Subject: Powered skate for machine movers

Hello,

We make plate-built moving gear for machine movers and sell it through dealers, who also rent and repair it. They ask for a low-profile, radio-controlled powered skate. It goes under one side of a heavy machine and hauls it, while our passive skates carry the rest. We expect to sell 300 a year.

It must carry 10 t and move machines of 20 t in all. On a level floor we want at least 8 m/min with 20 t, and it must manage ramps of 3 degrees. In tight halls it has to turn on the spot under full load, while the machine keeps its heading. Our passive skates hold the machine at 165 mm, so this one must too, within 3 mm. Machine rails are up to 130 mm wide and must not slide off forwards or backwards. Nothing else may stand above the load face.

Please stay within 700 mm width and 750 mm length with any handles stowed, and within 160 kg, as crews lift it off a van with slings. Dealers stock 48 V chargers, so use a 48 V battery and 1.5 kW of motor power in all. One charge should give two hours of steady hauling.

Floors are concrete, often damp and strewn with chips. The operator stands up to 30 m away. If the signal or power fails, the skate must stop and hold, also on the ramp.

Wheels wear. A dealer must be able to change one without taking out a motor.

The works cost should stay under EUR 4,500. Our tooling money stretches to one small mould and simple cutting dies for soft sheet, not to casting patterns or press tools for steel, and two fitters do all the assembly.

Regards,
Product manager, moving equipment

## Design

**1. What the floor asks of the drive**

- Ten tonnes on four wheels is 98.1 / 4 = 24.5 kN a wheel.
- At a rolling resistance of 2%, 20 t needs 0.02 x 196.2 = 3.9 kN on the level. A 3 degree ramp brings that to 196.2 x (0.0523 + 0.02) = 14.2 kN.
- The hardest case is turning on the spot, as the wheels scrub sideways. With axles 87 mm from the middle and a friction of 0.5, the scrub moment is 4 x 12.3 x 0.087 = 4.3 kN m. Over a 454 mm track that is 9.4 kN a side, or about 630 N m at wheels of 67.5 mm radius. Rolling resistance comes on top.

**2. Steering without a steering axis**

A steered wheel set would need a third gearmotor to overcome the same scrub, and the cost aim rules it out. The left and right wheels are driven separately instead, and their difference in speed steers. A free turntable lets the machine keep its heading. The left drive is the right one turned half round, so both sides share every piece.

**3. Four wheels under a 165 mm load face**

Two wheels of this size would carry 49 kN each, so there are four, 135 mm in diameter and 90 mm wide. Wheels of 150 mm would leave 24 mm between the treads on this wheelbase of 174 mm, and the 35 mm head of the lay pin has to pass there.

Each wheel is a C45 core with a 10 mm polyurethane tread, moulded on. This takes the one mould that we may buy. Five shallow grooves key the tread against scrub. Eight blind holes take about 1.1 kg out of each core.

At a friction of 0.8 the side thrust is 0.8 x 24.5 = 19.6 kN, so each wheel runs on two tapered roller bearings, back to back.

**4. Two gearmotors in a 210 mm bay**

A 750 W gearmotor with brake is 206 mm long. End to end, two would make the skate some 200 mm wider, about 820 mm against the 700 allowed. They lie side by side, facing opposite ways, between motor plates 210 mm apart.

A gearbox straight on one axle would give its rated 260 N m and drive only half the wheels. So a 20-tooth pinion drives a 38-tooth lay gear, and a 24-tooth quill drives the 34-tooth gears of both wheels. All are module 3. Both stages have 87 mm centres, so the gearmotor lies in line with an axle.

| | Needed | Given |
|---|---|---|
| Ratio | | 80 x 38/20 x 34/24 = 215.3 |
| Top speed | 8 m/min | 5,100 / 215.3 x 0.424 = 10 m/min |
| Pull at top speed | 3.9 kN | 2 x 250 / 0.0675 = 7.4 kN |
| Pull on the ramp | 14.2 kN | 2 x 640 / 0.0675 = 19 kN, up to 4 m/min |
| Torque a side, spot turn | 630 N m plus rolling resistance | 640 rated, 1,100 peak |
| Brakes on the ramp | 10.3 kN | 2 x 2.5 x 215.3 / 0.0675 = 16 kN |

**5. Keeping tooth forces out of the gearbox**

At 450 N m the pinion's teeth push with 450 / 0.030 / cos 20° = 16 kN. The pinion runs on a needle bearing (39 kN static) on the hardened nut of the axle behind it. Its splined shank gives torque only.

The quill turns on a 30 mm pin held in motor plate and side plate. Each axle is a fitted bolt with plain seats in web and side plate; its thread only clamps.

**6. A turntable 17 mm high**

Only 17 mm lie between the deck's top at 148 mm and the load face, and slewing rings for this load are taller. A needle thrust bearing of 150 x 190 mm with its washers is 7 mm high and sinks into disc and deck. A smaller one carries the middle. A bronze slide ring catches the rim, with 0.2 mm of play, when the load stands to one side. A 40 mm king pin takes the pull.

Two cheeks stand 151 mm apart on the disc. A 130 mm rail against either cheek keeps its middle within 21 mm of the king pin.

**7. A chassis of flat plates**

At 300 a year, without patterns, laser-cut plate is the cheapest way to a stiff frame. It is of S460, as S355 would leave only 3% at a hole's edge on a twisted floor. Nearly all of it is 10 mm thick; the webs are 12 mm, as they take the wheels' side thrust. Tabs locate the long plates in the end plates. Axle seats and turntable seats are cut after welding, so that weld distortion doesn't reach them.

On each side a 2 mm pan and a guard close the gears off from chips. Felt rings wipe the openings at the wheels. The pans hang 10 mm above the floor and end 105 mm beyond the axles, where a 3 degree ramp has risen 105 x 0.052 = 5.5 mm.

**8. A battery box that follows the floor**

The 450 x 160 x 96 mm battery doesn't fit between the motors, so it lies in a sheet steel box ahead of the chassis, on two castors. Fixed rigidly, the box would be pressed onto its castors at the foot of a ramp. It hangs on two pins instead and can rise 9.8 degrees. The ramp asks for about 4.6: 19 mm at the castors, 239 mm from the pins.

On a level floor the lid lies at 150 mm, below the load face. At the foot of a 3 degree ramp the front crease of a flat lid would rise to 167 mm, 2 above the load face. So the lid slopes down over the battery's front to a crease at 143.6 mm, which rises to 161. This leaves 1.2 mm over the battery's straps and 2 mm over its handles. The aerial stands outside the steel box.

**9. How each family is made**

- Plates, pans and box: laser-cut, bent where needed, powder coated.
- Axles, nuts and lay pins: turned from 42CrMo4 and ground.
- Gears: turned, hobbed and case-hardened 16MnCr5.
- Rear cheek: milled. Lifting rings: bent bar, welded shut.
- Bought: gearmotors, bearings, seals, battery, driver, contactor, radio, castors, latches and torque hinges.

**10. Cables that follow the box**

Each motor has one 11 mm cable with a keyed 20 mm plug. It passes through grommets in chassis and box, with slack between, and is tied to a post before the driver. A lost signal drops the contactor; motors and brake coils go dead and the spring brakes close. The red emergency stop on the box does the same, as its contact cuts the supply of the contactor's coil.

**11. Order of assembly**

1. Weld the chassis on the inverted deck, machine the seats, paint.
2. Pass each pinion, with its bearing and axle nut, through the motor plate; push the gearmotor on and drive its screws through ports in the web.
3. Fit lay gear, quill and gear guard, then the lay pin from outside.
4. Raise each wheel from below, slide it into mesh and screw in its axle. Grease the gears and close the pans.
5. Fit bearings, disc and retainer.
6. Build the box, pass the motor plugs through its rear wall into the driver, pin the box on, tie the cables, and fit the covers.

To change a wheel, a dealer lifts the skate, takes off one gear pan, unscrews one axle and lowers the wheel. The motor stays in.

**12. Check against the brief**

The model below doesn't yet have the sloped disc that the ramp calls for. This holds up its release, as do the lid's height, the quill's bearings, the costing, the treads' trial and the supplier's word on the motor.

| Target | Verdict |
|---|---|
| 10 t carried | To be tested. Estimated peak at a hole's edge is 345 MPa on a floor twisted by 2.5 mm, where S355 would leave 3%. The chassis plates are of S460: 460 / 345 = 1.33 |
| 20 t moved at 8 m/min | Met by calculation: 10 m/min on the level, if the supplier confirms the motor's 5,100 rpm |
| 3 degree ramp | Missed. The pull is enough, 19 kN against 14.2, but the disc can't tilt: at the ramp's foot or crest the load moves to the rail's edge, up to 86 mm from the king pin, and one axle takes nearly all of it. At the crest the followers' drag of 98.1 x 0.072 = 7.1 kN shifts it 7.1 x 165 / 98.1 = 12 mm further, past the axle, and the skate tips. The disc's face must slope down by just over 3 degrees all round its middle, so that the rail can rock there and still lies at 165 mm; the middle's size, the pressure on it and the stress in disc and deck have to be worked out |
| Turn on the spot | To be tested. At a friction of 0.5 it takes slightly more than the rated torque, and at 0.8 between 1,000 and 1,100 N m a side, close to the peak, which the driver allows for a minute |
| Machine keeps its heading | Met: at a friction of 0.005 the needle bearing passes on 0.005 x 98.1 x 85 = 42 N m, which the followers' rolling resistance of 2 kN holds at an arm of 21 mm |
| Load face 165 mm | Met unloaded; the treads give about 1 mm under load, to be tested, which leaves 2 mm for wear and manufacture |
| 130 mm rail | Met, 151 mm between cheeks. At the peak pull of 33 kN, halfway up, the front cheek bends to 33,000 x 16 / 3,216 = 164 MPa, against 355. Rails narrower than 112 mm need packing at the rear cheek, or their middle lies more than 30 mm from the king pin |
| Nothing else above the load face | Missed on the ramp. The lid lies at 150 mm on the level, and reaches 161 mm at the foot of a 3 degree ramp, where the box rises. Of the 4 mm left there, 3 are for the load face's tolerance as the treads give and wear, and 1 for the sheet work. But once both axles are on the ramp and the machine is still level, the lid's ridge stands up to 350 x 0.052 - 15 = 3 mm above the rail's underside. Battery and lid must come lower |
| 700 x 750 mm | Met, 621 x 672 mm with rings hanging |
| 160 kg | Met: the pieces add up to about 139 kg. Slings hold it by four rings; even all of it on one bends the bar to only 1,364 x 142 / 4 / 269 = 180 MPa, against 235 |
| 48 V, 1.5 kW | Met, 2 x 750 W |
| Two hours | Met by calculation: 650 W at the floor is about 980 W from the battery at 66% overall, and 2,880 / 980 = 2.9 h |
| Damp and chips | To be tested |
| 30 m radio range | To be tested |
| Stop and hold | Met by calculation for the brakes, 16 kN against 10.3; the rest stops 20 t from 10 m/min in about 20 x 0.167² / (2 x 5.7) = 0.05 m. The treads need a grip of 16 / 98.1 = 0.16 for it, to be tested on a damp ramp with chips |
| Wheel change | Met: a gear pan and the wheel's axle come off, and the motor stays in |
| Tooling | Met: one mould, and a cutting die for the felt rings |
| Two fitters | To be tested |
| EUR 4,500 | Not costed; the parts list must be priced before release. Shared drives, plate construction and the missing steering axis serve it |

Trade-offs, and what they leave open:

- The wheels carry about twice what catalogues allow in steady use. They are wear parts, and the skate mustn't stand long under load. The treads must first last two hours' hauling under 10 t, or be of a harder polyurethane; as that gives less on a twisted floor, the plates' stress must then be estimated anew.
- The disc overhangs the axles by 58 mm, so the load's middle belongs within 30 mm of the king pin. Two packing bars for narrow rails, not in the model yet, are to come with the skate, and both cheeks have M8 holes for them. The 20 mm bar at the rear cheek suits rails of 72 to 112 mm; the 40 mm bar there, with the 20 mm one at the front cheek, suits 32 to 72 mm.
- The brakes have no hand release; a dead skate is jacked free. On a ramp nothing then holds the machine, so chocks for the passive skates, which the parts list still lacks, must be supplied, and set before the skate is jacked.
- If one axle lifts during a stall, the quill's needle bearings are overloaded at their ends. That load has to be worked out, and the lay pin stiffened or stronger bearings fitted to suit.
- The motor's speed range of 2.55 to 1 above its rated point must be confirmed with the supplier.
- There is no obstacle sensor; the operator must watch the path. So the handset, still to be specified, must drive only while a lever is held, and after a stop only once the lever has been let go. The button on the box is an emergency stop with a 40 mm head.

design.py (build123d, millimetres) builds the pieces and their assembly, and ends with product, the parts list, where each made piece names the folder of its shop programs. Its other words: bodies: what moves as one, the first standing still; joins: how the copies of a body hold; joints: a tree, each at 0 in the pose drawn; stops: copies that meet at the end of a range; couples: gears, screws, belts and cables; rolls: how it runs on the floor; cables: drawn only; order: each copy with the way it comes from, and how far; show: about six seconds of the product at work; along: threaded on before the wire is fixed; carries: the load of its use; yearly: how many are made in a year; spec: the ratings, loads, sizes and flows of such a product; drives: what moves each axis; tools: tool points with their payload. Part 1 of 3:

FILE: design.py
"""Radio-controlled machinery moving skate: carries 10 t, tows 20 t.

x runs across, the grey box lies toward -y, the origin is on the floor under the turntable.
The left drive is the right one turned half round the king pin, so the two share every piece.
"""
import math

from build123d import *


# ---- Ratings ----
CARRIED_TONNES, TOWED_TONNES = 10, 20  # on the disc; and the whole machine moved, the rest of which stands on follower skates

# ---- Chassis ----
PLATE = 10
EDGE_BREAK = 0.3  # on the cut edges that a hand meets: plates and shaft ends are chamfered, large sheets brushed, small pieces tumbled; not drawn
HALF_W, HALF_L = 285, 190
BAY_L = HALF_L - PLATE
FRAME_TOP, SKIRT = 138, 40
KEEL, KEEL_X, KEEL_RUN = 12, 182, 1  # lower edge of the inner plates, its reach along the end plates, and the run of its slopes
APRON_Z, APRON_Y, APRON_END = 22, 115, 165  # the side plate is deeper under its three seats, behind the rings
DECK_W, DECK_CORNER, DECK_EDGE = 356, 5, 1
DECK_TOP = FRAME_TOP + PLATE
DRAIN_D, DRAIN_R = 8, 55  # under the turntable
SIDE_X = HALF_W - PLATE
WEB_X, MOTOR_PLATE_X = 143, 105  # inner faces
WEB_T = 12  # the wheels' side thrust bends it to 230 MPa at the axles, at a friction of 0.8
TAB_H, TAB_Z, TAB_PLAY = 40, 90, 0.2  # tabs that locate the plates for welding
RIB_H, RIB_SCALLOP_R = 100, 12  # the scallops end its seams short of the lay pins' seats, and let the reamer run out
STRUT_YS, STRUT_W = (-132, 145), WEB_X - MOTOR_PLATE_X - PLATE  # clear of the brake's slot and the motor screws
AIR_HOLE, AIR_HOLES = 46, [(-65, 82), (10, 82)]  # in the front plate, beside the front motor
SCREW_PORT, KEY_PORT = 19, 8  # in the web, for the upper motor screws and for the lower ones' driver
LEDGE_X, LEDGE_W, LEDGE_T = 169, 13, 3
COVER_T, COVER_GAP = 1.5, 0.5
COVER_SCREW_X = (191, 273)
END_SCREW_Y = HALF_L - PLATE / 2
COVER_TAP = 9  # depth of thread
BELLY_SCREW_X, VENT, VENT_PITCH, VENTS = 60, (80, 6), 14, 9
PAN_T, PAN_TOP, PAN_GAP, PAN_SCREW_XS, PAN_SCREW_Z = 2, 38, 0.4, (129, 166), 28  # gear pans, gear guards and belly cover
GUARD_LIP, GUARD_FOOT, GUARD_SCREW_X, GUARD_SCREW_ZS = 16, 25, 194, (80, 116)
RING_BAR, RING_L, RING_H, RING_R = 14, 142, 70, 21
RING_X, RING_Y, RING_Z = 292.5, 91, 109.8
LOOP_BAR, LOOP_R, LOOP_LEG = 10, 15, 15.5
LOOP_X, LOOP_Z, LOOP_PITCH = SIDE_X + LOOP_LEG, 112, 56
LOOP_YS = [s * RING_Y + k * LOOP_PITCH / 2 for s in (-1, 1) for k in (-1, 1)]
GROMMET_HOLE, GROMMET_BORE, GROMMET_D = 28, 23, 31.5
HIGH_PORT = (82, 106)  # x, z of the rear motor's cable in the front plate

# ---- Turntable ----
DISC_D, DISC_T, DISC_TOP, DISC_EDGE, DISC_ROUND = 290, 15, 165, 1.5, 3
DISC_Z = DISC_TOP - DISC_T
DISC_TURN = 2
GROOVE_RADII, GROOVE_D, GROOVE_DEPTH = range(35, 136, 10), 4, 1
CHEEK_H = 32
REAR_CHEEK_Y, REAR_CHEEK_L, REAR_CHEEK_R, REAR_CHEEK_EDGE = 86, 196, 137, 1
CHEEK_SCREW_R, CHEEK_SCREW_STEP, CHEEK_CBORE, CHEEK_CBORE_DEPTH = 106, 20, 18, 14
FRONT_CHEEK_Y, FRONT_CHEEK_L, FRONT_CHEEK_T, FRONT_CHEEK_R = -65, 134, 12, 7
PACKING_XS = (-55, 55)  # M8 holes in both cheeks, for the packing bars of narrow rails
THRUST, CENTRE_THRUST, RACE_T = (150, 190, 5), (60, 85, 3), 1  # bore, outside and needles of AXK 150190 and AXK 6085, with AS washers
SLIDE_ID, SLIDE_OD, SLIDE_T, SLIDE_GAP = 250, 280, 3, 0.2  # the rim comes down on this ring under a load set aside
DECK_SEAT = 0.5
THRUST_Z = DECK_TOP - DECK_SEAT
SEATS = [(bore - 2, outside + 0.3, THRUST_Z + 2 * RACE_T + needles - DISC_Z) for bore, outside, needles in (CENTRE_THRUST, THRUST)]  # inside, outside, depth in the disc
SEATS += [(SLIDE_ID - 1, SLIDE_OD + 1, THRUST_Z + SLIDE_T + SLIDE_GAP - DISC_Z)]
KING_D, KING_PLAY, KING_FOOT_D, KING_BEVEL, KING_TAP = 40, 0.1, 56, 4, 10
BUSH_OD, BUSH_L, BUSH_PRESS = 44, 10, 0.05  # ISO 3547 in an H7 bore
RETAINER_D, RETAINER_T, RETAINER_GAP, RETAINER_HOLE, COUNTERSINK_D = 50, 4, 0.5, 6.6, 13.5  # it lies 0.5 under the load face
RETAINER_Z, RETAINER_GROOVE_R = DISC_Z + BUSH_L + RETAINER_GAP, 15
RECESS_D, SEAL_D, SEAL_CORD, SEAL_GROOVE_W = 50.5, 48, 1.5, 2  # its O-ring keeps water out of the bearings
KING_L = RETAINER_Z - FRAME_TOP

# ---- Drive: 80 x 38/20 x 34/24 = 215.3 to 1, 10 m/min at 5,100 rpm ----
WHEEL_D, WHEEL_W, TREAD_T, TREAD_EDGE = 135, 90, 10, 2
CORE_D = WHEEL_D - 2 * TREAD_T
COVE_D, COVE_DEPTH, COVE_ZS = 12, 0.8, range(9, 90, 18)  # shallow round grooves that key the tread against side scrub
WHEEL_GAP, CASE_GAP, GEAR_GAP = 3, 2, 1.5  # wheel to side plate, wheel to gear case, and gears to their walls
AXLE_Z, WHEEL_X = WHEEL_D / 2, SIDE_X - WHEEL_GAP - WHEEL_W
CASE_X = WHEEL_X - CASE_GAP  # outer face of the gear case
MODULE, FACE, WHEEL_FACE, BACKLASH = 3, 22, 20, 0.15
WHEEL_TEETH, QUILL_TEETH, PINION_TEETH, GEARBOX_RATIO = 34, 24, 20, 80
LAY_TEETH = WHEEL_TEETH + QUILL_TEETH - PINION_TEETH  # both stages have one centre distance, so the gearmotor lies in line with an axle
AXLE_REACH, LAY_RISE = MODULE * (WHEEL_TEETH + QUILL_TEETH) / 2, 6  # the lay shaft lies higher, so that all gears clear the pan
AXLE_DIP = math.degrees(math.asin(LAY_RISE / AXLE_REACH))
AXLE_Y, LAY_Z = AXLE_REACH * math.cos(math.radians(AXLE_DIP)), AXLE_Z + LAY_RISE
AXLE_D, AXLE_HEAD_D, AXLE_HEX, LAY_HEAD_D, LAY_HEX, HEX_H, SHAFT_PLAY = 35, 42, 27, 35, 21, 8, 0.03
AXLE_THREAD, AXLE_PITCH, AXLE_THREAD_L, AXLE_RELIEF_D, AXLE_RELIEF_W = 20, 1.5, 13, 17.7, 3
AXLE_PILOT_D, AXLE_SEAT_D, AXLE_SET_BACK = 24, 30, 0.5  # plain seats in the nut and in the web; its steps stay clear of both
NUT_D, NUT_L, NUT_HEX, NUT_FLANGE_T, NUT_THREAD_L = 30, 24, 46, 4, 15
NUT_X = WEB_X - NUT_L
AXLE_X = NUT_X + AXLE_SET_BACK
AXLE_L, LAY_L = HALF_W - AXLE_X, HALF_W - MOTOR_PLATE_X
LAY_D, LAY_NOSE_D, LAY_FILLET = 30, 20, 1  # for a side's whole torque on one wheel
DIMPLE_D, DIMPLE_DEPTH, LOCK_L, LOCK_WAY = 7, 2.5, 16, 5.5  # the lay pin's set screw, from below
BEARING_OD, BEARING_W, CUP_W = 62, 18, 14  # ISO 355 32007 X
SEAT_D = BEARING_OD - 0.03  # N7
SPIGOT_H, SHOULDER_D, SHOULDER_Z, SHOULDER_L = 4, 55, 23, 40  # the two cups stand back to back on this shoulder
CONE_Z, WHEEL_SEAL_Z, WHEEL_SEAL_W = SHOULDER_Z - BEARING_W, 82, 7  # DIN 3760
AXLE_SHANK = WHEEL_X + SHOULDER_Z + SHOULDER_L + BEARING_W - AXLE_X
SPACER_PLAY, LONG_SPACER_OD, COLLAR_D, COLLAR_T = 1, 44, 48, 3  # both spacers are shut in the wheel, within 0.5 of its axis
CONE_SPACER_OD, BAND_D, BAND_W, SPACER_EDGE = 42, SHOULDER_D - SPACER_PLAY, 12, 0.3
LONG_SPACER_L = WHEEL_X + CONE_Z - WEB_X - WEB_T
GEAR_BORE, GEAR_RECESS = LONG_SPACER_OD + SPACER_PLAY, COLLAR_D + SPACER_PLAY
GEAR_NECK_D, NECK_GAP = 90, 1  # the wheel gear's neck passes through the wall of the gear case
NECK_WAY, MESH_WAY = GEAR_NECK_D + 2 * NECK_GAP, 2 * MODULE  # a wheel slides so far into mesh, in a way that its felt ring covers
GEAR_L = WHEEL_FACE + GEAR_GAP + PAN_T + CASE_GAP
FELT_ID, FELT_OD, FELT_T, FELT_SEAT = 88, 110, 6, 3  # it is stretched over the neck, and the case's wall squeezes it by 1
GEAR_BOLT_R, GEAR_HOLE, GEAR_CBORE, GEAR_CBORE_DEPTH, GEAR_TAP = 37.5, 6.6, 11, 10.5, 12
GEAR_SCREW_ANGLES, GEAR_DOWEL_ANGLES = range(45, 360, 90), range(0, 360, 90)
DOWEL_D, DOWEL_L, DOWEL_DEPTH = 8, 30, 13  # ISO 8752
LIGHT_D, LIGHT_R, LIGHT_DEPTH, LIGHT_ANGLES = 17, 44, 80, [22.5 + 45 * k for k in range(8)]  # lightening holes, blind toward the gears
LAY_LIGHT_D, LAY_LIGHT_R, LAY_LIGHT_ANGLES = 13, 40, range(0, 360, 60)
THRUST_WASHER_D, QUILL_WASHER_D, WASHER_T, QUILL_WASHER_SEAT, WASHER_PLAY = 62, 43, 3, 2.5, 0.3  # bronze, bonded into lay gear and quill
WASHER_SEAT = WASHER_T - GEAR_GAP
QUILL_X = MOTOR_PLATE_X + PLATE + WASHER_T
LAY_X = QUILL_X - WASHER_SEAT
QUILL_L, QUILL_NECK, QUILL_PORT, END_FLOAT = WHEEL_X - GEAR_L + WHEEL_FACE - QUILL_X, 60, 61, 0.3
QUILL_HEX, QUILL_HEX_L, QUILL_HEX_PLAY, HEX_CORNER, QUILL_LEAD = 50, FACE - WASHER_SEAT, 0.1, 2, (6, 3)  # 110 MPa on its flats at peak torque
LAY_SHOULDER = QUILL_X + QUILL_L - QUILL_WASHER_SEAT + WASHER_T + END_FLOAT - MOTOR_PLATE_X
NEEDLE_OD, NEEDLE_W, NEEDLE_SEAT, NEEDLE_SHOULDER_D = 37, 24, 24.5, 33  # HK 3024-2RS
FLANGE, FLANGE_T, FLANGE_PCD, PILOT_D, PILOT_H = 104, 15, 120, 70, 8  # size 104 gearbox face
MOTOR_HOLE, MOTOR_COUNTERSINK = 9, 18  # ISO 10642 M8; at 30 N m the four hold 680 N m on the bare plate, against 450 at peak
MOTOR_DOWEL_D, MOTOR_DOWEL_L, MOTOR_DOWEL_R, MOTOR_DOWEL_ANGLE = 8, 16, 47, 20  # the pilot centres the gearbox, and this one diamond pin clocks it
DIAMOND_D, DIAMOND_LAND, DIAMOND_W = MOTOR_DOWEL_D - 0.01, 1.6, 6.5  # its g6 head, with the lands of DIN 6321 C
DIAMOND_SHANK_D, DIAMOND_PRESS = 6, 0.02  # p6 in H7; the head is shut in between plate and gearbox
MOTOR_D, GEARBOX_L, MOTOR_L, BRAKE_D, BRAKE_L, BRAKE_SLOT = 100, 74, 110, 72, 22, 74
OUTLET_Z, OUTLET_R, MOTOR_CABLE_D = -169, 68, 11  # the motor's cable outlet
OUTLET_X = -OUTLET_Z - MOTOR_PLATE_X
CHASSIS_PORTS = [(OUTLET_X, AXLE_Z), HIGH_PORT]
SPLINES, SPLINE_D, SPLINE_OD, SPLINE_W, SPLINE_L, SPLINE_PLAY = 6, 28, 34, 7, 24, 0.15  # ISO 14, 130 MPa on its flanks at peak torque
SHANK_D, SHANK_ROOT_D, SHANK_FILLET = 33.6, 25, 3.2  # the splines' roots are milled round, below the standard's
PINION_HUB_D, PINION_HUB_L = 46, 3
PINION_BEARING_OD, PINION_BEARING_W, PINION_SEAT = 37, 20, 20.5  # HK 3020

# ---- Box ----
SHEET, LID_T = 1.5, 1.2  # each is bent on a radius of its thickness
BOX_X, BOX_FRONT, BOX_REAR, WALL_Y = 293, -465, -218, -238
TRAY_Z, SEAM_Z, SIDE_Z, NOSE_Z, WALL_TOP = 42, 80, 66, 96, 147
FLOOR_Z = TRAY_Z + SHEET
LID_TOP, CREASE_Y, BROW_Z, LID_LIP_Z, EAR_Z, SEAM_GAP = 150, -432, 102, 134, 131, 0.6
RIDGE_Y, CREASE_Z = -350, 143.6  # from ridge to crease the lid slopes, so that it stays 4 under the load face when a ramp lifts the box
RECESS_X, PANEL_X, PANEL_Y, PANEL_TOP, PANEL_SEAM = 130, 113, -457, 109, 0.7
POCKET_X, POCKET_Z, RAMP_FRONT, RAMP_REAR, SHELF_T = 233.5, 60, -430, -402, 3
RETURN_R, RETURN_Y = 4.5, -449  # the front's rounded corner at each caster
SIDE_RIVET = (-451, 86)
CASTER_X, CASTER_Y, CASTER_TRAIL, CASTER_D, CASTER_W = 268, -441, 11, 40, 20
LATCH_X, LATCH_PIVOT_Z, LATCH_PIVOT_OUT, LATCH_T, LATCH_SWING = 195, 52, 7, 1.2, 53.9
LATCH_RIVETS, KEEPER_RIVETS = [(0, 57), (0, 69)], [(-7.5, 93.5), (7.5, 93.5)]
PANEL_Z, LAMP_X, BUTTON_X, METER_X, METER_HOLE = 74, 87, 45, -16, (58.5, 28.5)
HANGER_X, HANGER_Y, HANGER_Z, HANGER_R, HANGER_TAB = 255, -213, 80, 15, 24
HANGER_PIN_D, HANGER_HOLE, PIN_HEAD_D, PIN_HEAD_H = 12, 12.5, 18, 3
BOX_LUG_T, BOX_LUG_H, BOX_LUG_ROOT, BOX_LUG_TAIL, LUG_GAP, BOX_SWING = 4, 50, (45, 120), (21, 19), 1, 9.8  # root and tail: lower corner, then upper
CLEVIS_W = PLATE + 2 * (LUG_GAP + BOX_LUG_T)
PIN_GROOVE_Z, PIN_GROOVE_D, PIN_GROOVE_W, PIN_L = CLEVIS_W + 0.8, 9, 1.15, CLEVIS_W + 5  # DIN 6799
HINGE_X, HINGE_W, HINGE_T, KNUCKLE_D, PIVOT_REACH, LID_OPEN = 140, 44, 2, 12, 10, 100  # under the lid's rear edge
PIVOT_Y, PIVOT_Z = WALL_Y + PIVOT_REACH, LID_TOP - LID_T - PIVOT_REACH
BASE_STUD_X, BASE_STUD_DROP, LEAF_STUD_X, STUD_D, STUD_L = 10, 24, 32, 4, 10  # flush-head studs
BASE_STUDS = [(s * HINGE_X + k * BASE_STUD_X, PIVOT_Z - BASE_STUD_DROP) for s in (1, -1) for k in (1, -1)]
LEAF_STUDS = [(s * HINGE_X + k * LEAF_STUD_X, PIVOT_Y) for s in (1, -1) for k in (1, -1)]
BATTERY, BATTERY_X, BATTERY_PLAY = (450, 160, 96), -55, 1  # 13 x 12 upright 21700 cells of 5 Ah, in eight staggered rows at 22 pitch
HANDLE_X, HANDLE_W, HANDLE_T, HANDLE_L, HANDLE_RISE = 130, 25, 1.5, 140, 5
PAD_L, PAD_T, PAD_SQUEEZE, PAD_PITCH = 30, 4, 1.3, 112  # foam under the straps
BATTERY_Y = WALL_Y - SHEET - BATTERY[1] / 2
BATTERY_FRONT, BATTERY_END = BATTERY_Y - BATTERY[1] / 2, BATTERY_X + BATTERY[0] / 2
STRAP_Y, STRAP_Z = BATTERY_FRONT - BATTERY_PLAY, FLOOR_Z + BATTERY[2] + PAD_T - PAD_SQUEEZE
PLUG_Y, PLUG_Z, SOCKET_L, PLUG_L = -342, 122, 14, 26
STOP_L, STOP_H, STOP_T, FRONT_STOP_X = 100, 16, 3, -25
GUSSET_X, GUSSET_L, GUSSET_H, GUSSET_T, GUSSET_TOE = 286, 90, 80, 3, 10
STRAP_XS, STRAP_W, STRAP_FOOT, STRAP_SCREW_Y = (-215, 45), 25, 20, STRAP_Y - 11
MOTOR_SOCKETS, PORT_LIFT = [(194, 62), (227, 62)], 5  # x, z; the ports in the rear wall lie higher, so that the plugs pass over the posts
BOX_PORTS = [(x, z + PORT_LIFT) for x, z in MOTOR_SOCKETS]
TIE_W, TIE_T, POST_Y, POST_W, POST_T, POST_SLOT, POST_BRIDGE = 4.8, 1.2, -253, 14, 2, (6, 2), 3.5  # their strain relief
POST_H = MOTOR_SOCKETS[0][1] - MOTOR_CABLE_D / 2 - FLOOR_Z
MOTOR_PLUG_D, MOTOR_PLUG_L, MOTOR_NOSE_D, MOTOR_NOSE_L, MOTOR_SOCKET_D, MOTOR_SOCKET_L = 20, 36, 13, 10, 18, 6  # it passes the grommets
FOOT_T = 3
DRIVER_AT, DRIVER, DRIVER_HOLES = (228, -357), (106, 84, 42), [(x, y) for x in (-48, 48) for y in (-37, 37)]
SOCKET_Y = DRIVER_AT[1] + DRIVER[1] / 2 + MOTOR_SOCKET_L
CONTACTOR_AT, CONTACTOR_HOLES = (193, -438), [(-28, 0), (28, 0)]
FUSE_AT, FUSE_HOLES = (120, -418), [(-29, 0), (29, 0)]
RECEIVER_AT, RECEIVER_HOLES = (-42, -428), [(-26, 0), (26, 0)]
AERIAL_AT, AERIAL_D, AERIAL_H, AERIAL_STEM = (-430, 78), 16, 17, 9  # y, z on the outside of the left nose, which no load covers
UNIT_SCREWS = [(at[0] + x, at[1] + y) for at, holes in ((DRIVER_AT, DRIVER_HOLES), (CONTACTOR_AT, CONTACTOR_HOLES), (FUSE_AT, FUSE_HOLES), (RECEIVER_AT, RECEIVER_HOLES)) for x, y in holes]
STRAP_SCREWS = [(x, STRAP_SCREW_Y) for x in STRAP_XS]
CLINCH_HOLE, STANDOFF_D, STANDOFF_L = 5.4, 4.2, 8
BOARD, BOARD_T, BOARD_CORNER, BOARD_AT = (120, 48), 1.6, 2, (-138, -428)  # on the floor, ahead of the battery
BOARD_HOLES = [(-54, 9), (-4, 9), (54, 9), (-45, -18), (42, -18)]
BOARD_PLUG_V = 19
BOARD_PLUGS = {"supply": -54, "driver": -40, "coil": -26, "right lamp": -17.5, "button": -8, "meter": 4.5, "receiver": 19.5, "left lamp": 31.5}

PITCH = {3: 0.5, 4: 0.7, 5: 0.8, 6: 1.0, 8: 1.25, 10: 1.5}
TAP_DRILL = {3: 2.5, 4: 3.3, 5: 4.2, 6: 5.0, 8: 6.8, 10: 8.5}
UP = (Align.CENTER, Align.CENTER, Align.MIN)
DOWN = (Align.CENTER, Align.CENTER, Align.MAX)
CUT = Mode.SUBTRACT


# ---- Features that several pieces share ----
def polar(radius, angles):
    return [(radius * math.cos(math.radians(a)), radius * math.sin(math.radians(a))) for a in angles]


FLANGE_HOLES = polar(FLANGE_PCD / 2, range(45, 360, 90))
FLANGE_DOWELS = polar(MOTOR_DOWEL_R, (MOTOR_DOWEL_ANGLE, MOTOR_DOWEL_ANGLE + 180))  # the gearbox has two holes, so that it fits either way round
MOTOR_SCREWS, [MOTOR_DOWEL, _] = ([(AXLE_Y + y, AXLE_Z + z) for y, z in holes] for holes in (FLANGE_HOLES, FLANGE_DOWELS))
SCREW_PORTS, KEY_PORTS = MOTOR_SCREWS[:2], MOTOR_SCREWS[2:]
AXLES = [(-AXLE_Y, AXLE_Z), (AXLE_Y, AXLE_Z)]
END_TAPS = [(s * x, z) for s in (-1, 1) for x, z in (*[(x, PAN_SCREW_Z) for x in (BELLY_SCREW_X, *PAN_SCREW_XS)], *[(GUARD_SCREW_X, z) for z in GUARD_SCREW_ZS])]
DRAINS = polar(DRAIN_R, range(45, 360, 90))
CHEEK_SCREWS = polar(CHEEK_SCREW_R, (90 - CHEEK_SCREW_STEP, 90, 90 + CHEEK_SCREW_STEP))


def rod(d, z0, z1, at=(0, 0), mode=Mode.ADD):
    """A round boss, or a bore, from z0 to z1."""
    with Locations((*at, z0)):
        Cylinder(d / 2, z1 - z0, align=UP, mode=mode)


def block(xs, ys, zs, mode=Mode.ADD):
    """A block, or a pocket, between the given faces."""
    with Locations((min(xs), min(ys), min(zs))):
        Box(*(abs(b - a) for a, b in (xs, ys, zs)), align=Align.MIN, mode=mode)


def rims(part, *wanted):
    """The round edges with the given (diameter, z)."""
    return [e for e in part.edges().filter_by(GeomType.CIRCLE) if any(abs(2 * e.radius - d) < 1e-3 and abs(e.arc_center.Z - z) < 1e-3 for d, z in wanted)]


def drill_depth(size, depth):
    return depth + 3 * PITCH[size]


def tapped(size, depth):
    """Blind tapped holes at the current locations, down their z; the drill goes three pitches further."""
    Cylinder(size / 2, depth, align=DOWN, mode=CUT)
    Cylinder(TAP_DRILL[size] / 2, drill_depth(size, depth), align=DOWN, mode=CUT)


def ring(outside, inside, length, edge=0.0):
    with BuildPart() as p:
        rod(outside, 0, length)
        Hole(inside / 2)
        if edge:
            chamfer(p.edges().filter_by(GeomType.CIRCLE), edge)
    return p.part


def washer_plate(outside, inside, thickness):
    with BuildPart() as p:
        with BuildSketch():
            Circle(outside / 2)
            Circle(inside / 2, mode=CUT)
        extrude(amount=thickness)
    return p.part


def bent(points, t, radius=None):
    """Section of a sheet bent on a radius, its thickness if none is given: the points run along one face, the metal lies to their left."""
    radius = radius or t
    corners = [Vector(p) for p in points]
    ways = [(b - a).normalized() for a, b in zip(corners, corners[1:])]
    lefts = [Vector(-w.Y, w.X) for w in (ways[0], *ways, ways[-1])]
    others = [c + (a + b) * (t / (1 + a.dot(b))) for c, a, b in zip(corners, lefts, lefts[1:])]
    with BuildSketch() as s:
        Polygon(*corners, *others[::-1], align=None)
        for corner, other, before, after in zip(corners[1:], others[1:], ways, ways[1:]):
            outer, inner = (corner, other) if before.cross(after).Z > 0 else (other, corner)
            fillet(s.vertices().sort_by_distance(inner)[0], radius)
            fillet(s.vertices().sort_by_distance(outer)[0], radius + t)
    return s.sketch


def annulus(inside, outside, z):
    with BuildSketch(Plane.XY.offset(z), mode=Mode.PRIVATE) as s:
        Circle(outside / 2)
        Circle(inside / 2, mode=CUT)
    return s.sketch


def hexagon(flats, z, corner=0.0):
    with BuildSketch(Plane.XY.offset(z), mode=Mode.PRIVATE) as s:
        RegularPolygon(flats / 2, 6, major_radius=False, rotation=30)
        if corner:
            fillet(s.vertices(), corner)
    return s.sketch


def meshed(bearing, driver, teeth):
    """The turn at which a gear meshes, seen at this bearing from a driver that has a tooth on +x."""
    return bearing * (1 + driver / teeth) + 180 + 180 / teeth


def tip_d(teeth):
    return MODULE * (teeth + 2)


def spur(teeth):
    """Outline of a 20 degree involute gear, with a tooth on +x."""
    pitch_r = MODULE * teeth / 2
    base_r, tip_r, root_r = pitch_r * math.cos(math.radians(20)), tip_d(teeth) / 2, pitch_r - 1.25 * MODULE

    def half_tooth(r):
        involute = lambda a: math.tan(a) - a
        return math.degrees((math.pi * MODULE / 2 - BACKLASH) / (2 * pitch_r) + involute(math.radians(20)) - involute(math.acos(min(base_r / r, 1))))

    radii = [root_r + (tip_r - root_r) * k / 6 for k in range(7)]
    with BuildSketch() as s:
        with BuildLine():
            for k in range(teeth):
                middle, step = k * 360 / teeth, 360 / teeth
                rising = [polar(r, [middle - half_tooth(r)])[0] for r in radii]
                falling = [polar(r, [middle + half_tooth(r)])[0] for r in radii[::-1]]
                Spline(rising)
                ThreePointArc(rising[-1], *polar(tip_r, [middle]), falling[0])
                Spline(falling)
                ThreePointArc(falling[-1], *polar(root_r, [middle + step / 2, middle + step - half_tooth(root_r)]))
        make_face()
    return s.sketch


# ---- Chassis: upright plates lie in their own x-y plane, with the product's z as their y ----
def make_deck():
    with BuildPart() as p:
        with BuildSketch():
            RectangleRounded(DECK_W, 2 * HALF_L, DECK_CORNER)
        extrude(amount=PLATE)
        chamfer(p.edges().group_by(Axis.Z)[-1], DECK_EDGE)
        Hole((KING_FOOT_D + 0.4) / 2)
        with Locations(*DRAINS):
            Hole(DRAIN_D / 2)
        for inside, outside, _ in SEATS:
            extrude(annulus(inside, outside, PLATE), -DECK_SEAT, mode=CUT)
    return p.part


SIDE_BORES = [(-AXLE_Y, AXLE_Z, AXLE_HEAD_D), (0, LAY_Z, LAY_HEAD_D), (AXLE_Y, AXLE_Z, AXLE_HEAD_D)]


def tabs(thickness=PLATE):
    """A tab at each end, for the end plates."""
    block((-HALF_L, HALF_L), (TAB_Z - TAB_H / 2, TAB_Z + TAB_H / 2), (0, thickness))


def brake_slot(play=0.0):
    """The opening in a motor plate that the other side's brake passes through, while that gearmotor stands back from its pinion."""
    with BuildSketch(mode=Mode.PRIVATE) as s:
        with Locations((-AXLE_Y, AXLE_Z)):
            Circle(BRAKE_SLOT / 2 - play)
            Rectangle(BRAKE_SLOT - 2 * play, AXLE_Z, align=(Align.CENTER, Align.MAX))
    return s.sketch


def make_side_plate():
    with BuildPart() as p:
        with BuildSketch():
            half = [(APRON_Y, APRON_Z), (APRON_END, SKIRT), (BAY_L, SKIRT), (BAY_L, FRAME_TOP)]
            Polygon(*half, *[(-y, z) for y, z in half[::-1]], align=None)
        extrude(amount=PLATE)
        tabs()  # these and the web's lie in the same cut plates, which hold the wheel bay's width within 0.5
        for y, z, d in SIDE_BORES:
            rod(d, 0, PLATE, (y, z), CUT)
        chamfer(rims(p, (AXLE_HEAD_D, PLATE), (LAY_HEAD_D, PLATE)), 0.5)
        with Locations(*[(y, LOOP_Z + k * LOOP_R) for y in LOOP_YS for k in (-1, 1)]):
            Hole((LOOP_BAR + 0.4) / 2)
        with Locations(Location((0, SKIRT, PLATE / 2), (90, 0, 0))):  # M5 set screw of the lay pin, and the way to it
            Cylinder(5 / 2, LAY_Z - SKIRT, align=DOWN, mode=CUT)
            Cylinder(LOCK_WAY / 2, SKIRT - APRON_Z, align=UP, mode=CUT)
    return p.part


def make_web():
    with BuildPart() as p:  # it reaches down to the gear pan, which it backs
        block((-BAY_L, BAY_L), (KEEL, FRAME_TOP), (0, WEB_T))
        tabs(WEB_T)
        rod(QUILL_PORT, 0, WEB_T, (0, LAY_Z), CUT)
        with Locations(*AXLES):
            Hole(AXLE_SEAT_D / 2)  # H7
        with Locations(*SCREW_PORTS):
            Hole(SCREW_PORT / 2)
        with Locations(*KEY_PORTS):
            Hole(KEY_PORT / 2)
    return p.part


def make_motor_plate():
    with BuildPart() as p:
        block((-BAY_L, BAY_L), (KEEL, FRAME_TOP), (0, PLATE))
        tabs()
        rod(LAY_NOSE_D, 0, PLATE, (0, LAY_Z), CUT)
        rod(PILOT_D, 0, PLATE, (AXLE_Y, AXLE_Z), CUT)
        chamfer(rims(p, (LAY_NOSE_D, PLATE), (PILOT_D, 0)), 0.5)
        extrude(brake_slot(), PLATE, mode=CUT)
        with Locations(*[(y, z, PLATE) for y, z in MOTOR_SCREWS]):
            CounterSinkHole(MOTOR_HOLE / 2, MOTOR_COUNTERSINK / 2, counter_sink_angle=90)  # size 104 gearbox face
        with Locations(MOTOR_DOWEL):
            Hole(DIAMOND_SHANK_D / 2)  # H7
    return p.part


def end_plate(front):
    with BuildPart() as p:
        with BuildSketch():
            half = [(KEEL_X, KEEL), (KEEL_X + KEEL_RUN * (SKIRT - KEEL), SKIRT), (HALF_W, SKIRT), (HALF_W, FRAME_TOP)]
            Polygon(*half, *[(-x, z) for x, z in half[::-1]], align=None)
            for x, thickness in ((SIDE_X + TAB_PLAY / 2, PLATE), (WEB_X, WEB_T), (MOTOR_PLATE_X, PLATE)):
                with Locations(*[(s * (x + thickness / 2), TAB_Z) for s in (-1, 1)]):
                    Rectangle(thickness + TAB_PLAY, TAB_H + TAB_PLAY, mode=CUT)
            if front:
                with Locations((-HANGER_X, HANGER_Z), (HANGER_X, HANGER_Z)):
                    Rectangle(PLATE + TAB_PLAY, HANGER_TAB + TAB_PLAY, mode=CUT)
                with Locations(*CHASSIS_PORTS):
                    Circle(GROMMET_HOLE / 2, mode=CUT)
                with Locations(*AIR_HOLES):
                    Circle(AIR_HOLE / 2, mode=CUT)
        extrude(amount=PLATE)
        with BuildSketch(Plane.YZ):  # a bevel leads the gear pans on and clears their bends
            Polygon((KEEL, PLATE - PAN_T), (KEEL + PAN_T, PLATE), (KEEL, PLATE), align=None)
        extrude(amount=HALF_W, both=True, mode=CUT)
        with Locations(*[Location((s * x, FRAME_TOP, PLATE / 2), (-90, 0, 0)) for s in (-1, 1) for x in COVER_SCREW_X]):
            tapped(4, COVER_TAP)
        with Locations(*END_TAPS):
            Hole(5 / 2)  # M5
    return p.part


def make_front_plate():
    return end_plate(front=True)


def make_rear_plate():
    return end_plate(front=False)


def make_rib():
    with BuildPart() as p:  # it carries the deck's middle; the rear motor's cable passes through a grommet in one port
        block((-MOTOR_PLATE_X, MOTOR_PLATE_X), (FRAME_TOP - RIB_H, FRAME_TOP), (0, PLATE))
        with Locations((-OUTLET_X, AXLE_Z), (OUTLET_X, AXLE_Z)):
            Hole(GROMMET_HOLE / 2)
        with Locations((-MOTOR_PLATE_X, LAY_Z), (MOTOR_PLATE_X, LAY_Z)):
            Hole(RIB_SCALLOP_R)
    return p.part


def make_strut():
    with BuildPart() as p:  # joins web and motor plate into a box, which takes the wheels' side thrust
        block((0, STRUT_W), (KEEL, FRAME_TOP), (0, PLATE))
    return p.part


def make_cover_ledge():
    with BuildPart() as p:  # carries the side cover's inner edge, so that a hand can't press it onto the treads
        block((0, LEDGE_W), (1 - BAY_L, BAY_L - 1), (0, LEDGE_T))
    return p.part


def make_hanger_lug():
    reach = -HALF_L - HANGER_Y
    with BuildPart() as p:
        rod(2 * HANGER_R, 0, PLATE)
        block((0, reach), (-HANGER_R, HANGER_R), (0, PLATE))
        block((reach, reach + PLATE), (-HANGER_TAB / 2, HANGER_TAB / 2), (0, PLATE))
        Hole(HANGER_HOLE / 2)
    return p.part


def make_lifting_ring():
    with BuildPart() as p:  # closed by a butt weld in the middle of the bar that lies in the loops
        with BuildSketch(mode=Mode.PRIVATE) as path:
            RectangleRounded(RING_L, RING_H, RING_R, align=(Align.CENTER, Align.MAX))
        with BuildSketch(Plane.YZ):
            Circle(RING_BAR / 2)
        sweep(path=path.wire())
    return p.part


def make_ring_loop():
    with BuildPart() as p:
        with BuildLine() as path:
            Line((-LOOP_LEG, -LOOP_R), (0, -LOOP_R))
            ThreePointArc((0, -LOOP_R), (LOOP_R, 0), (0, LOOP_R))
            Line((0, LOOP_R), (-LOOP_LEG, LOOP_R))
        with BuildSketch(Plane((-LOOP_LEG, -LOOP_R, 0), z_dir=(1, 0, 0))):
            Circle(LOOP_BAR / 2)
        sweep(path=path.wire())
    return p.part


COVER_MID = (DECK_W / 2 + HALF_W) / 2
COVER_SCREWS = [(x, s * END_SCREW_Y) for x in COVER_SCREW_X for s in (-1, 1)]
PAN_Z, PAN_INNER, PAN_END, PAN_BEND = KEEL - PAN_T, MOTOR_PLATE_X + PLATE / 2, HALF_L + PAN_T, 2 * PAN_T + 1
GUARD_TOP = FRAME_TOP - LEDGE_T - PAN_GAP


def make_side_cover():
    with BuildPart() as p:
        with BuildSketch():
            RectangleRounded(HALF_W - DECK_W / 2 - 2 * COVER_GAP, 2 * HALF_L, 1.5)
            with Locations(*[(x - COVER_MID, y) for x, y in COVER_SCREWS]):
                Circle(4.5 / 2, mode=CUT)
        extrude(amount=COVER_T)
    return p.part


def trough(x0, x1):
    """A floor under the chassis, with its ends turned up outside the end plates."""
    extrude(Plane.YZ.offset(x0) * bent([(-PAN_END, PAN_TOP), (-PAN_END, PAN_Z), (PAN_END, PAN_Z), (PAN_END, PAN_TOP)], PAN_T), x1 - x0)


def end_holes(places):
    """Clearance for M5 at each x, z, in both ends."""
    with Locations(*[Location((x, 0, z), (90, 0, 0)) for x, z in places]):
        Cylinder(5.5 / 2, 2 * PAN_END, mode=CUT)


def shaft_ways():
    """Where the wheel gears' necks and the lay pin leave the gear case."""
    with Locations(Plane.YZ.offset(CASE_X - PAN_T)):
        for at in AXLES:
            rod(NECK_WAY, 0, PAN_T, at, CUT)
        rod(LAY_HEAD_D + 2 * PAN_GAP, 0, PAN_T, (0, LAY_Z), CUT)


def make_belly_cover():
    half = PAN_INNER - COVER_GAP
    with BuildPart() as p:
        trough(-half, half)
        end_holes([(s * BELLY_SCREW_X, PAN_SCREW_Z) for s in (-1, 1)])
        with BuildSketch(Plane.XY.offset(PAN_Z)):
            with GridLocations(VENT_PITCH, 2 * AXLE_Y, VENTS, 2):  # vents under the motors
                SlotOverall(*VENT, rotation=90)
            with Locations((half, -AXLE_Y), (-half, AXLE_Y)):  # room for the gear pans' tongues
                Rectangle(PLATE, BRAKE_SLOT + 2 * COVER_GAP)
        extrude(amount=PAN_T, mode=CUT)
    return p.part


def make_gear_pan():
    """The lower half of one side's gear case, which is split at the axles and holds their grease. It is bedded in sealant.."""
    with BuildPart() as p:
        # The tongue fills the brake's slot in the motor plate.
        extrude(Plane.XZ * bent([(MOTOR_PLATE_X, FRAME_TOP), (MOTOR_PLATE_X, PAN_Z), (PAN_INNER, PAN_Z)], PAN_T), BAY_L)
        extrude(Plane.YZ * brake_slot(PAN_GAP), PAN_INNER, mode=Mode.INTERSECT)
        trough(PAN_INNER, CASE_X - PAN_BEND)
        end_holes([(x, PAN_SCREW_Z) for x in PAN_SCREW_XS])
        # The wall between gears and wheels runs from end plate to end plate.
        extrude(Plane.XZ * bent([(CASE_X - PAN_BEND, PAN_Z), (CASE_X, PAN_Z), (CASE_X, AXLE_Z - PAN_GAP)], PAN_T), BAY_L - PAN_GAP, both=True)
        shaft_ways()
    return p.part


def make_gear_guard():
    """The upper half of the gear case's wall, stiffened by a lip under the cover's ledge. It is bedded in sealant.."""
    wall, toe, shoulder = CASE_X - PAN_T, CASE_X - PAN_T + GUARD_FOOT, GUARD_TOP - PAN_BEND
    with BuildPart() as p:
        extrude(Plane.XY.offset(AXLE_Z) * bent([(toe, BAY_L), (wall, BAY_L), (wall, -BAY_L), (toe, -BAY_L)], PAN_T), shoulder - AXLE_Z)
        extrude(Plane.XZ * bent([(CASE_X, shoulder), (CASE_X, GUARD_TOP), (CASE_X - GUARD_LIP, GUARD_TOP)], PAN_T), BAY_L - PAN_BEND, both=True)
        end_holes([(GUARD_SCREW_X, z) for z in GUARD_SCREW_ZS])
        shaft_ways()
        with BuildSketch(Plane.YZ.offset(wall)):
            with Locations(*[(s * (AXLE_Y + MESH_WAY / 2), AXLE_Z) for s in (-1, 1)]):
                SlotCenterToCenter(MESH_WAY, NECK_WAY)
        extrude(amount=PAN_T, mode=CUT)
    return p.part


# ---- Turntable ----
def make_disc():
    with BuildPart() as p:
        rod(DISC_D, 0, DISC_T)
        rod(BUSH_OD, 0, BUSH_L, mode=CUT)
        rod(RECESS_D, BUSH_L, DISC_T, mode=CUT)
        fillet(rims(p, (DISC_D, DISC_T)), DISC_ROUND)
        chamfer(rims(p, (DISC_D, 0)), DISC_EDGE)
        chamfer(rims(p, (BUSH_OD, BUSH_L), (RECESS_D, DISC_T)), 0.8)
        with BuildSketch(Plane.XZ):
            with Locations(*[(r, DISC_T + GROOVE_D / 2 - GROOVE_DEPTH) for r in GROOVE_RADII]):
                Circle(GROOVE_D / 2)
        revolve(axis=Axis.Z, mode=CUT)
        for inside, outside, depth in SEATS:
            extrude(annulus(inside, outside, 0), depth, mode=CUT)
        with Locations(*CHEEK_SCREWS):
            Hole(10 / 2)  # M10
    return p.part


def make_slide_ring():
    """Greased, it also shuts the gap under the disc against dirt.."""
    return washer_plate(SLIDE_OD, SLIDE_ID, SLIDE_T)


def make_rear_cheek():
    with BuildPart() as p:  # its origin is the turntable's axis
        with BuildSketch():
            Circle(REAR_CHEEK_R)
            with Locations((0, REAR_CHEEK_Y)):
                Rectangle(REAR_CHEEK_L, REAR_CHEEK_R, align=(Align.CENTER, Align.MIN), mode=Mode.INTERSECT)
        extrude(amount=CHEEK_H)
        chamfer(p.edges().group_by(Axis.Z)[-1], REAR_CHEEK_EDGE)
        with Locations(*[(x, y, CHEEK_H) for x, y in CHEEK_SCREWS]):
            CounterBoreHole(11 / 2, CHEEK_CBORE / 2, CHEEK_CBORE_DEPTH)
        with Locations(*[Location((x, REAR_CHEEK_Y, CHEEK_H / 2), (90, 0, 0)) for x in PACKING_XS]):
            tapped(8, 12)
    return p.part


def make_front_cheek():
    with BuildPart() as p:
        with BuildSketch() as s:
            Rectangle(FRONT_CHEEK_L, CHEEK_H, align=(Align.CENTER, Align.MIN))
            fillet(s.vertices().group_by(Axis.Y)[-1], FRONT_CHEEK_R)
        extrude(amount=FRONT_CHEEK_T)
        with Locations(*[(x, CHEEK_H / 2) for x in PACKING_XS]):
            Hole(8 / 2)  # M8
    return p.part


def make_king_pin():
    with BuildPart() as p:  # its foot is butt-welded into the deck from both sides, and ground flush
        rod(KING_FOOT_D, 0, PLATE)
        rod(KING_D - KING_PLAY, PLATE, KING_L)
        chamfer(rims(p, (KING_FOOT_D, 0), (KING_FOOT_D, PLATE)), KING_BEVEL)
        chamfer(rims(p, (KING_D - KING_PLAY, KING_L)), 1)
        with Locations((0, 0, KING_L)):
            tapped(6, KING_TAP)
    return p.part


def make_retainer():
    with BuildPart() as p:
        rod(RETAINER_D, 0, RETAINER_T)
        extrude(annulus(SEAL_D, RETAINER_D, (RETAINER_T - SEAL_GROOVE_W) / 2), SEAL_GROOVE_W, mode=CUT)
        with BuildSketch(Plane.XZ):
            with Locations((RETAINER_GROOVE_R, DISC_TOP - RETAINER_Z + GROOVE_D / 2 - GROOVE_DEPTH)):
                Circle(GROOVE_D / 2)
        revolve(axis=Axis.Z, mode=CUT)
        with Locations((0, 0, RETAINER_T)):
            CounterSinkHole(RETAINER_HOLE / 2, COUNTERSINK_D / 2, counter_sink_angle=90)  # ISO 10642 M6
    return p.part


def core_blank():
    with BuildPart(mode=Mode.PRIVATE) as p:
        with BuildSketch(Plane.XZ):
            Rectangle(CORE_D / 2, WHEEL_W, align=Align.MIN)
            with Locations(*[((CORE_D + COVE_D) / 2 - COVE_DEPTH, z) for z in COVE_ZS]):
                Circle(COVE_D / 2, mode=CUT)
        revolve(axis=Axis.Z)
    return p.part


def make_wheel_core():
    with BuildPart() as p:
        add(core_blank())
        Hole(SHOULDER_D / 2)
        rod(SEAT_D, 0, SHOULDER_Z, mode=CUT)  # 32007 X bearing seats
        rod(SEAT_D, SHOULDER_Z + SHOULDER_L, WHEEL_W, mode=CUT)
        chamfer(rims(p, (SEAT_D, 0), (SEAT_D, WHEEL_W)), 1)
        extrude(annulus(GEAR_NECK_D, FELT_OD, 0), FELT_SEAT, mode=CUT)
        for at in polar(LIGHT_R, LIGHT_ANGLES):
            rod(LIGHT_D, WHEEL_W - LIGHT_DEPTH, WHEEL_W, at, CUT)
        with Locations(*[Location((x, y, 0), (180, 0, 0)) for x, y in polar(GEAR_BOLT_R, GEAR_SCREW_ANGLES)]):
            tapped(6, GEAR_TAP)
        for at in polar(GEAR_BOLT_R, GEAR_DOWEL_ANGLES):
            rod(DOWEL_D, 0, DOWEL_DEPTH, at, CUT)
    return p.part


def make_tread():
    with BuildPart() as p:
        rod(WHEEL_D, 0, WHEEL_W)
        fillet(p.edges().filter_by(GeomType.CIRCLE), TREAD_EDGE)
        add(core_blank(), mode=CUT)
    return p.part


def make_felt_ring():
    """Oiled, it turns with the wheel and wipes the gear case round the gear's neck."""
    return washer_plate(FELT_OD, FELT_ID, FELT_T)


SPIGOT_D = SEAT_D - 0.04

def make_wheel_gear():
    """Its spigot centres it; four spring pins carry the torque, 3.7 kN each at peak."""
    with BuildPart() as p:
        extrude(spur(WHEEL_TEETH), WHEEL_FACE)
        rod(GEAR_NECK_D, WHEEL_FACE, GEAR_L)
        rod(SPIGOT_D, GEAR_L, GEAR_L + SPIGOT_H)
        Hole(GEAR_BORE / 2)
        rod(GEAR_RECESS, GEAR_L, GEAR_L + SPIGOT_H, mode=CUT)  # for the long spacer's collar
        chamfer(rims(p, (SPIGOT_D, GEAR_L + SPIGOT_H), (GEAR_BORE, 0)), 0.8)
        with Locations(*[Location((x, y, 0), (180, 0, 0)) for x, y in polar(GEAR_BOLT_R, GEAR_SCREW_ANGLES)]):
            CounterBoreHole(GEAR_HOLE / 2, GEAR_CBORE / 2, GEAR_CBORE_DEPTH)
        with Locations(*polar(GEAR_BOLT_R, GEAR_DOWEL_ANGLES)):
            Hole(DOWEL_D / 2)
    return p.part


# Diameter, start and lead-in of the axle's seats: in the nut, in the web, in the bearings, and in seal and side plate
AXLE_STEPS = [(AXLE_PILOT_D - SHAFT_PLAY, AXLE_THREAD_L + AXLE_RELIEF_W, 0.5), (AXLE_SEAT_D - SHAFT_PLAY, NUT_L, 0.5),
              (AXLE_D - SHAFT_PLAY, NUT_L + WEB_T + AXLE_SET_BACK, 1), (AXLE_HEAD_D - SHAFT_PLAY, AXLE_SHANK, 0.7)]


def make_axle():
    """A fitted bolt: plain seats in web and side plate carry the wheel, and the thread only clamps.

    At 200 N m it draws cones, spacers and web together with 45 kN. Its head slides in the side plate."""
    with BuildPart() as p:
        rod(AXLE_RELIEF_D, 0, AXLE_L)
        rod(AXLE_THREAD, 0, AXLE_THREAD_L)
        chamfer(rims(p, (AXLE_THREAD, 0)), 1)
        for d, start, lead in AXLE_STEPS:
            rod(d, start, AXLE_L)
            chamfer(rims(p, (d, start)), lead)
        extrude(hexagon(AXLE_HEX, AXLE_L), HEX_H)
    return p.part


def make_axle_nut():
    """Its hardened sleeve is the pinion's journal, on the axle that lies in line with the gearmotor."""
    with BuildPart() as p:
        rod(NUT_D - SHAFT_PLAY, 0, NUT_L)
        extrude(hexagon(NUT_HEX, NUT_L - NUT_FLANGE_T), NUT_FLANGE_T)
        Hole(AXLE_THREAD / 2)  # M20 x 1.5
        rod(AXLE_PILOT_D, NUT_THREAD_L, NUT_L, mode=CUT)
        chamfer(rims(p, (NUT_D - SHAFT_PLAY, 0), (AXLE_PILOT_D, NUT_L)), 0.5)
    return p.part


def make_lay_pin():
    """Its two shoulders set the quill's end float. The hexagon turns it until its dimple stands over the set screw."""
    with BuildPart() as p:
        rod(LAY_NOSE_D - SHAFT_PLAY, 0, PLATE)
        rod(LAY_D - SHAFT_PLAY, PLATE, LAY_SHOULDER)
        rod(LAY_HEAD_D - SHAFT_PLAY, LAY_SHOULDER, LAY_L)
        chamfer(rims(p, (LAY_NOSE_D - SHAFT_PLAY, 0), (LAY_D - SHAFT_PLAY, PLATE)), 1)
        chamfer(rims(p, (LAY_HEAD_D - SHAFT_PLAY, LAY_SHOULDER)), 0.5)
        fillet(rims(p, (LAY_D - SHAFT_PLAY, LAY_SHOULDER)), LAY_FILLET)
        extrude(hexagon(LAY_HEX, LAY_L), HEX_H)
        with Locations(Location((0, DIMPLE_DEPTH - LAY_HEAD_D / 2, LAY_L - PLATE / 2), (90, 0, 0))):
            Cylinder(DIMPLE_D / 2, DIMPLE_DEPTH + 1, align=UP, mode=CUT)
    return p.part


SPACER_ID, WASHER_ID = AXLE_D + 0.3, LAY_D + 0.3


def make_cone_spacer():
    """It is ground to suit its wheel, so that the clamped bearings keep 0.02 to 0.06 of end float."""
    with BuildPart() as p:
        add(ring(CONE_SPACER_OD, SPACER_ID, SHOULDER_L, SPACER_EDGE))
        rod(BAND_D, (SHOULDER_L - BAND_W) / 2, (SHOULDER_L + BAND_W) / 2)
        Hole(SPACER_ID / 2)
    return p.part


def make_long_spacer():
    with BuildPart() as p:
        rod(LONG_SPACER_OD, 0, LONG_SPACER_L)
        rod(COLLAR_D, LONG_SPACER_L - COLLAR_T, LONG_SPACER_L)
        Hole(SPACER_ID / 2)
        chamfer(rims(p, (LONG_SPACER_OD, 0), (SPACER_ID, 0), (COLLAR_D, LONG_SPACER_L), (SPACER_ID, LONG_SPACER_L)), 0.5)
    return p.part


def make_thrust_washer():
    return washer_plate(THRUST_WASHER_D, WASHER_ID, WASHER_T)


def make_quill_washer():
    """Its bore clears the fillet at the lay pin's shoulder."""
    return washer_plate(QUILL_WASHER_D, LAY_D + 2 * LAY_FILLET, WASHER_T)


QUILL_BORE, QUILL_FLATS, QUILL_FLOOR = NEEDLE_OD - 0.02, QUILL_HEX - QUILL_HEX_PLAY, QUILL_L - QUILL_WASHER_SEAT


def make_quill():
    """Its neck rests in the web's port, and holds it and the lay gear in line until the pin comes."""
    with BuildPart() as p:
        with BuildSketch(Plane.XZ):
            Polygon((0, 0), (QUILL_NECK / 2 - QUILL_LEAD[0], 0), (QUILL_NECK / 2, QUILL_LEAD[1]), (QUILL_NECK / 2, QUILL_HEX_L), (0, QUILL_HEX_L), align=None)
        revolve(axis=Axis.Z)
        extrude(hexagon(QUILL_FLATS, 0, HEX_CORNER + 0.5), QUILL_HEX_L, mode=Mode.INTERSECT)
        rod(QUILL_NECK, QUILL_HEX_L, QUILL_L - WHEEL_FACE)
        extrude(Plane.XY.offset(QUILL_L - WHEEL_FACE) * spur(QUILL_TEETH), WHEEL_FACE)
        Hole(NEEDLE_SHOULDER_D / 2)
        rod(QUILL_WASHER_D + WASHER_PLAY, QUILL_FLOOR, QUILL_L, mode=CUT)
        for z in (0, QUILL_FLOOR - NEEDLE_SEAT):  # HK 3024 bearing seats
            rod(QUILL_BORE, z, z + NEEDLE_SEAT, mode=CUT)
        chamfer(rims(p, (QUILL_BORE, 0), (QUILL_BORE, QUILL_FLOOR)), 0.5)
    return p.part


def make_lay_gear():
    with BuildPart() as p:
        extrude(spur(LAY_TEETH), FACE)
        extrude(hexagon(QUILL_HEX, 0, HEX_CORNER), FACE, mode=CUT)
        rod(THRUST_WASHER_D + WASHER_PLAY, 0, WASHER_SEAT, mode=CUT)
        with Locations(*polar(LAY_LIGHT_R, LAY_LIGHT_ANGLES)):
            Hole(LAY_LIGHT_D / 2)
    return p.part


def splines(root, outside, width, corner=0.0):
    with BuildSketch(mode=Mode.PRIVATE) as s:
        Circle(root / 2)
        with PolarLocations(0, SPLINES):
            Rectangle(outside, width, align=(Align.MIN, Align.CENTER))
        if corner:
            fillet(s.vertices().sort_by_distance((0, 0, 0))[:2 * SPLINES], corner)
        Circle(outside / 2, mode=Mode.INTERSECT)
    return s.sketch


PINION_BORE, SHANK_END = PINION_BEARING_OD - 0.02, -PINION_HUB_L - SPLINE_L


def make_motor_pinion():
    """A needle bearing under its teeth passes their force, 16 kN at peak, to the axle. Its shank floats in the gearbox, which gives torque only."""
    with BuildPart() as p:
        rod(SHANK_D, SHANK_END, -PINION_HUB_L)
        chamfer(rims(p, (SHANK_D, SHANK_END)), 1)
        extrude(splines(SHANK_ROOT_D, SPLINE_OD, SPLINE_W - SPLINE_PLAY, SHANK_FILLET), SHANK_END, mode=Mode.INTERSECT)
        rod(PINION_HUB_D, -PINION_HUB_L, 0)
        extrude(spur(PINION_TEETH), FACE)
        rod(PINION_BORE, FACE - PINION_SEAT, FACE, mode=CUT)  # HK 3020 bearing seat
        chamfer(rims(p, (PINION_BORE, FACE)), 0.5)
    return p.part


# ---- Box: tray, front and lid share the product's origin, as their edges meet one another ----
INSIDE_FRONT = BOX_FRONT + SHEET
SIDE_SEAM = [(RAMP_REAR - 2, SIDE_Z), (RAMP_REAR - 2 - (NOSE_Z - SIDE_Z), NOSE_Z), (INSIDE_FRONT, NOSE_Z)]
BOARD_POSTS = [(BOARD_AT[0] + x, BOARD_AT[1] + y) for x, y in BOARD_HOLES]


def make_tray():
    bend = 2 * SHEET
    with BuildPart() as p:
        extrude(Plane.YZ * bent([(INSIDE_FRONT, TRAY_Z), (WALL_Y, TRAY_Z), (WALL_Y, WALL_TOP)], SHEET), BOX_X - bend, both=True)
        # Corners left free for the casters, with a relief at each pocket wall
        block((POCKET_X - bend, BOX_X), (BOX_FRONT, RAMP_REAR), (TRAY_Z, FLOOR_Z), CUT)
        block((POCKET_X - bend - 1.5, BOX_X), (RAMP_REAR - 2.5, RAMP_REAR), (TRAY_Z, FLOOR_Z), CUT)
        pocket_wall = bent([(POCKET_X - 8, TRAY_Z), (POCKET_X, TRAY_Z), (POCKET_X, POCKET_Z + SHELF_T + 3)], SHEET)
        extrude(Plane.XZ.offset(2.5 - RAMP_REAR) * pocket_wall, RAMP_REAR - 2.5 - RETURN_Y - 0.3)
        chamfer(p.edges().filter_by(Axis.Z).sort_by_distance((POCKET_X - bend, INSIDE_FRONT, TRAY_Z))[0], bend)
        # Side lip
        heel = bent([(BOX_X - 8, TRAY_Z), (BOX_X, TRAY_Z), (BOX_X, TRAY_Z + 8)], SHEET)
        extrude(Plane.XZ.offset(bend + 2 - WALL_Y) * heel, WALL_Y - bend - 2 - RAMP_REAR)
        with BuildSketch(Plane.YZ.offset(BOX_X - SHEET)):
            Polygon((RAMP_REAR, TRAY_Z + bend), (BOX_REAR, TRAY_Z + bend), (BOX_REAR, SIDE_Z), *SIDE_SEAM, (INSIDE_FRONT, POCKET_Z), (RAMP_FRONT, POCKET_Z), align=None)
            with Locations(SIDE_RIVET):
                Circle(5.2 / 2, mode=CUT)
        extrude(amount=SHEET)
        split(bisect_by=Plane.YZ)
        mirror(about=Plane.YZ)
        with BuildSketch(Plane.XY.offset(TRAY_Z)):
            back = PANEL_Y + SHEET
            Polygon((-RECESS_X - 1, INSIDE_FRONT), (RECESS_X + 1, INSIDE_FRONT), (PANEL_X + 1, back), (-PANEL_X - 1, back), align=None)
            with Locations(*UNIT_SCREWS, *STRAP_SCREWS):  # M4 clinch nuts
                Circle(CLINCH_HOLE / 2)
            with Locations(*BOARD_POSTS):
                Circle(STANDOFF_D / 2)
        extrude(amount=SHEET, mode=CUT)
        with BuildSketch(Plane.XZ.offset(-WALL_Y)):  # rear wall
            with Locations(*BOX_PORTS):
                Circle(GROMMET_HOLE / 2)
            with Locations(*BASE_STUDS):
                Circle(STUD_D / 2)
            with Locations(*[(x, STRAP_Z + SHEET - 1) for x in STRAP_XS]):
                Rectangle(STRAP_W + 1, 2)
        extrude(amount=SHEET, mode=CUT)
        with Locations(Location((-BOX_X, *AERIAL_AT), (0, -90, 0))):
            Hole(6.4 / 2, SHEET)
    return p.part


def make_tray_front():
    wing, wing_top = Vector(RECESS_X - PANEL_X, BOX_FRONT - PANEL_Y), BROW_Z - 2
    with BuildPart() as p:
        extrude(Plane.XY.offset(TRAY_Z) * bent([(0, PANEL_Y), (PANEL_X, PANEL_Y), (RECESS_X, BOX_FRONT)], SHEET), PANEL_TOP - TRAY_Z)
        with BuildSketch(Plane((PANEL_X, PANEL_Y, 0), x_dir=wing, z_dir=(wing.Y, -wing.X, 0))):  # the wing's top follows the lid's slope
            Polygon((1, PANEL_TOP), (wing.length - 1, wing_top), (wing.length + 5, wing_top), (wing.length + 5, PANEL_TOP), align=None)
        extrude(amount=5, both=True, mode=CUT)
        mirror(about=Plane.YZ)
        with BuildSketch(Plane.XZ.offset(-PANEL_Y)):
            with Locations((-LAMP_X, PANEL_Z), (LAMP_X, PANEL_Z)):
                Circle(10.4 / 2)
            with Locations((BUTTON_X, PANEL_Z)):
                Circle(22.3 / 2)  # standard 22 mm push button
            with Locations((METER_X, PANEL_Z)):
                Rectangle(*METER_HOLE)
        extrude(amount=-SHEET, mode=CUT)
    return p.part
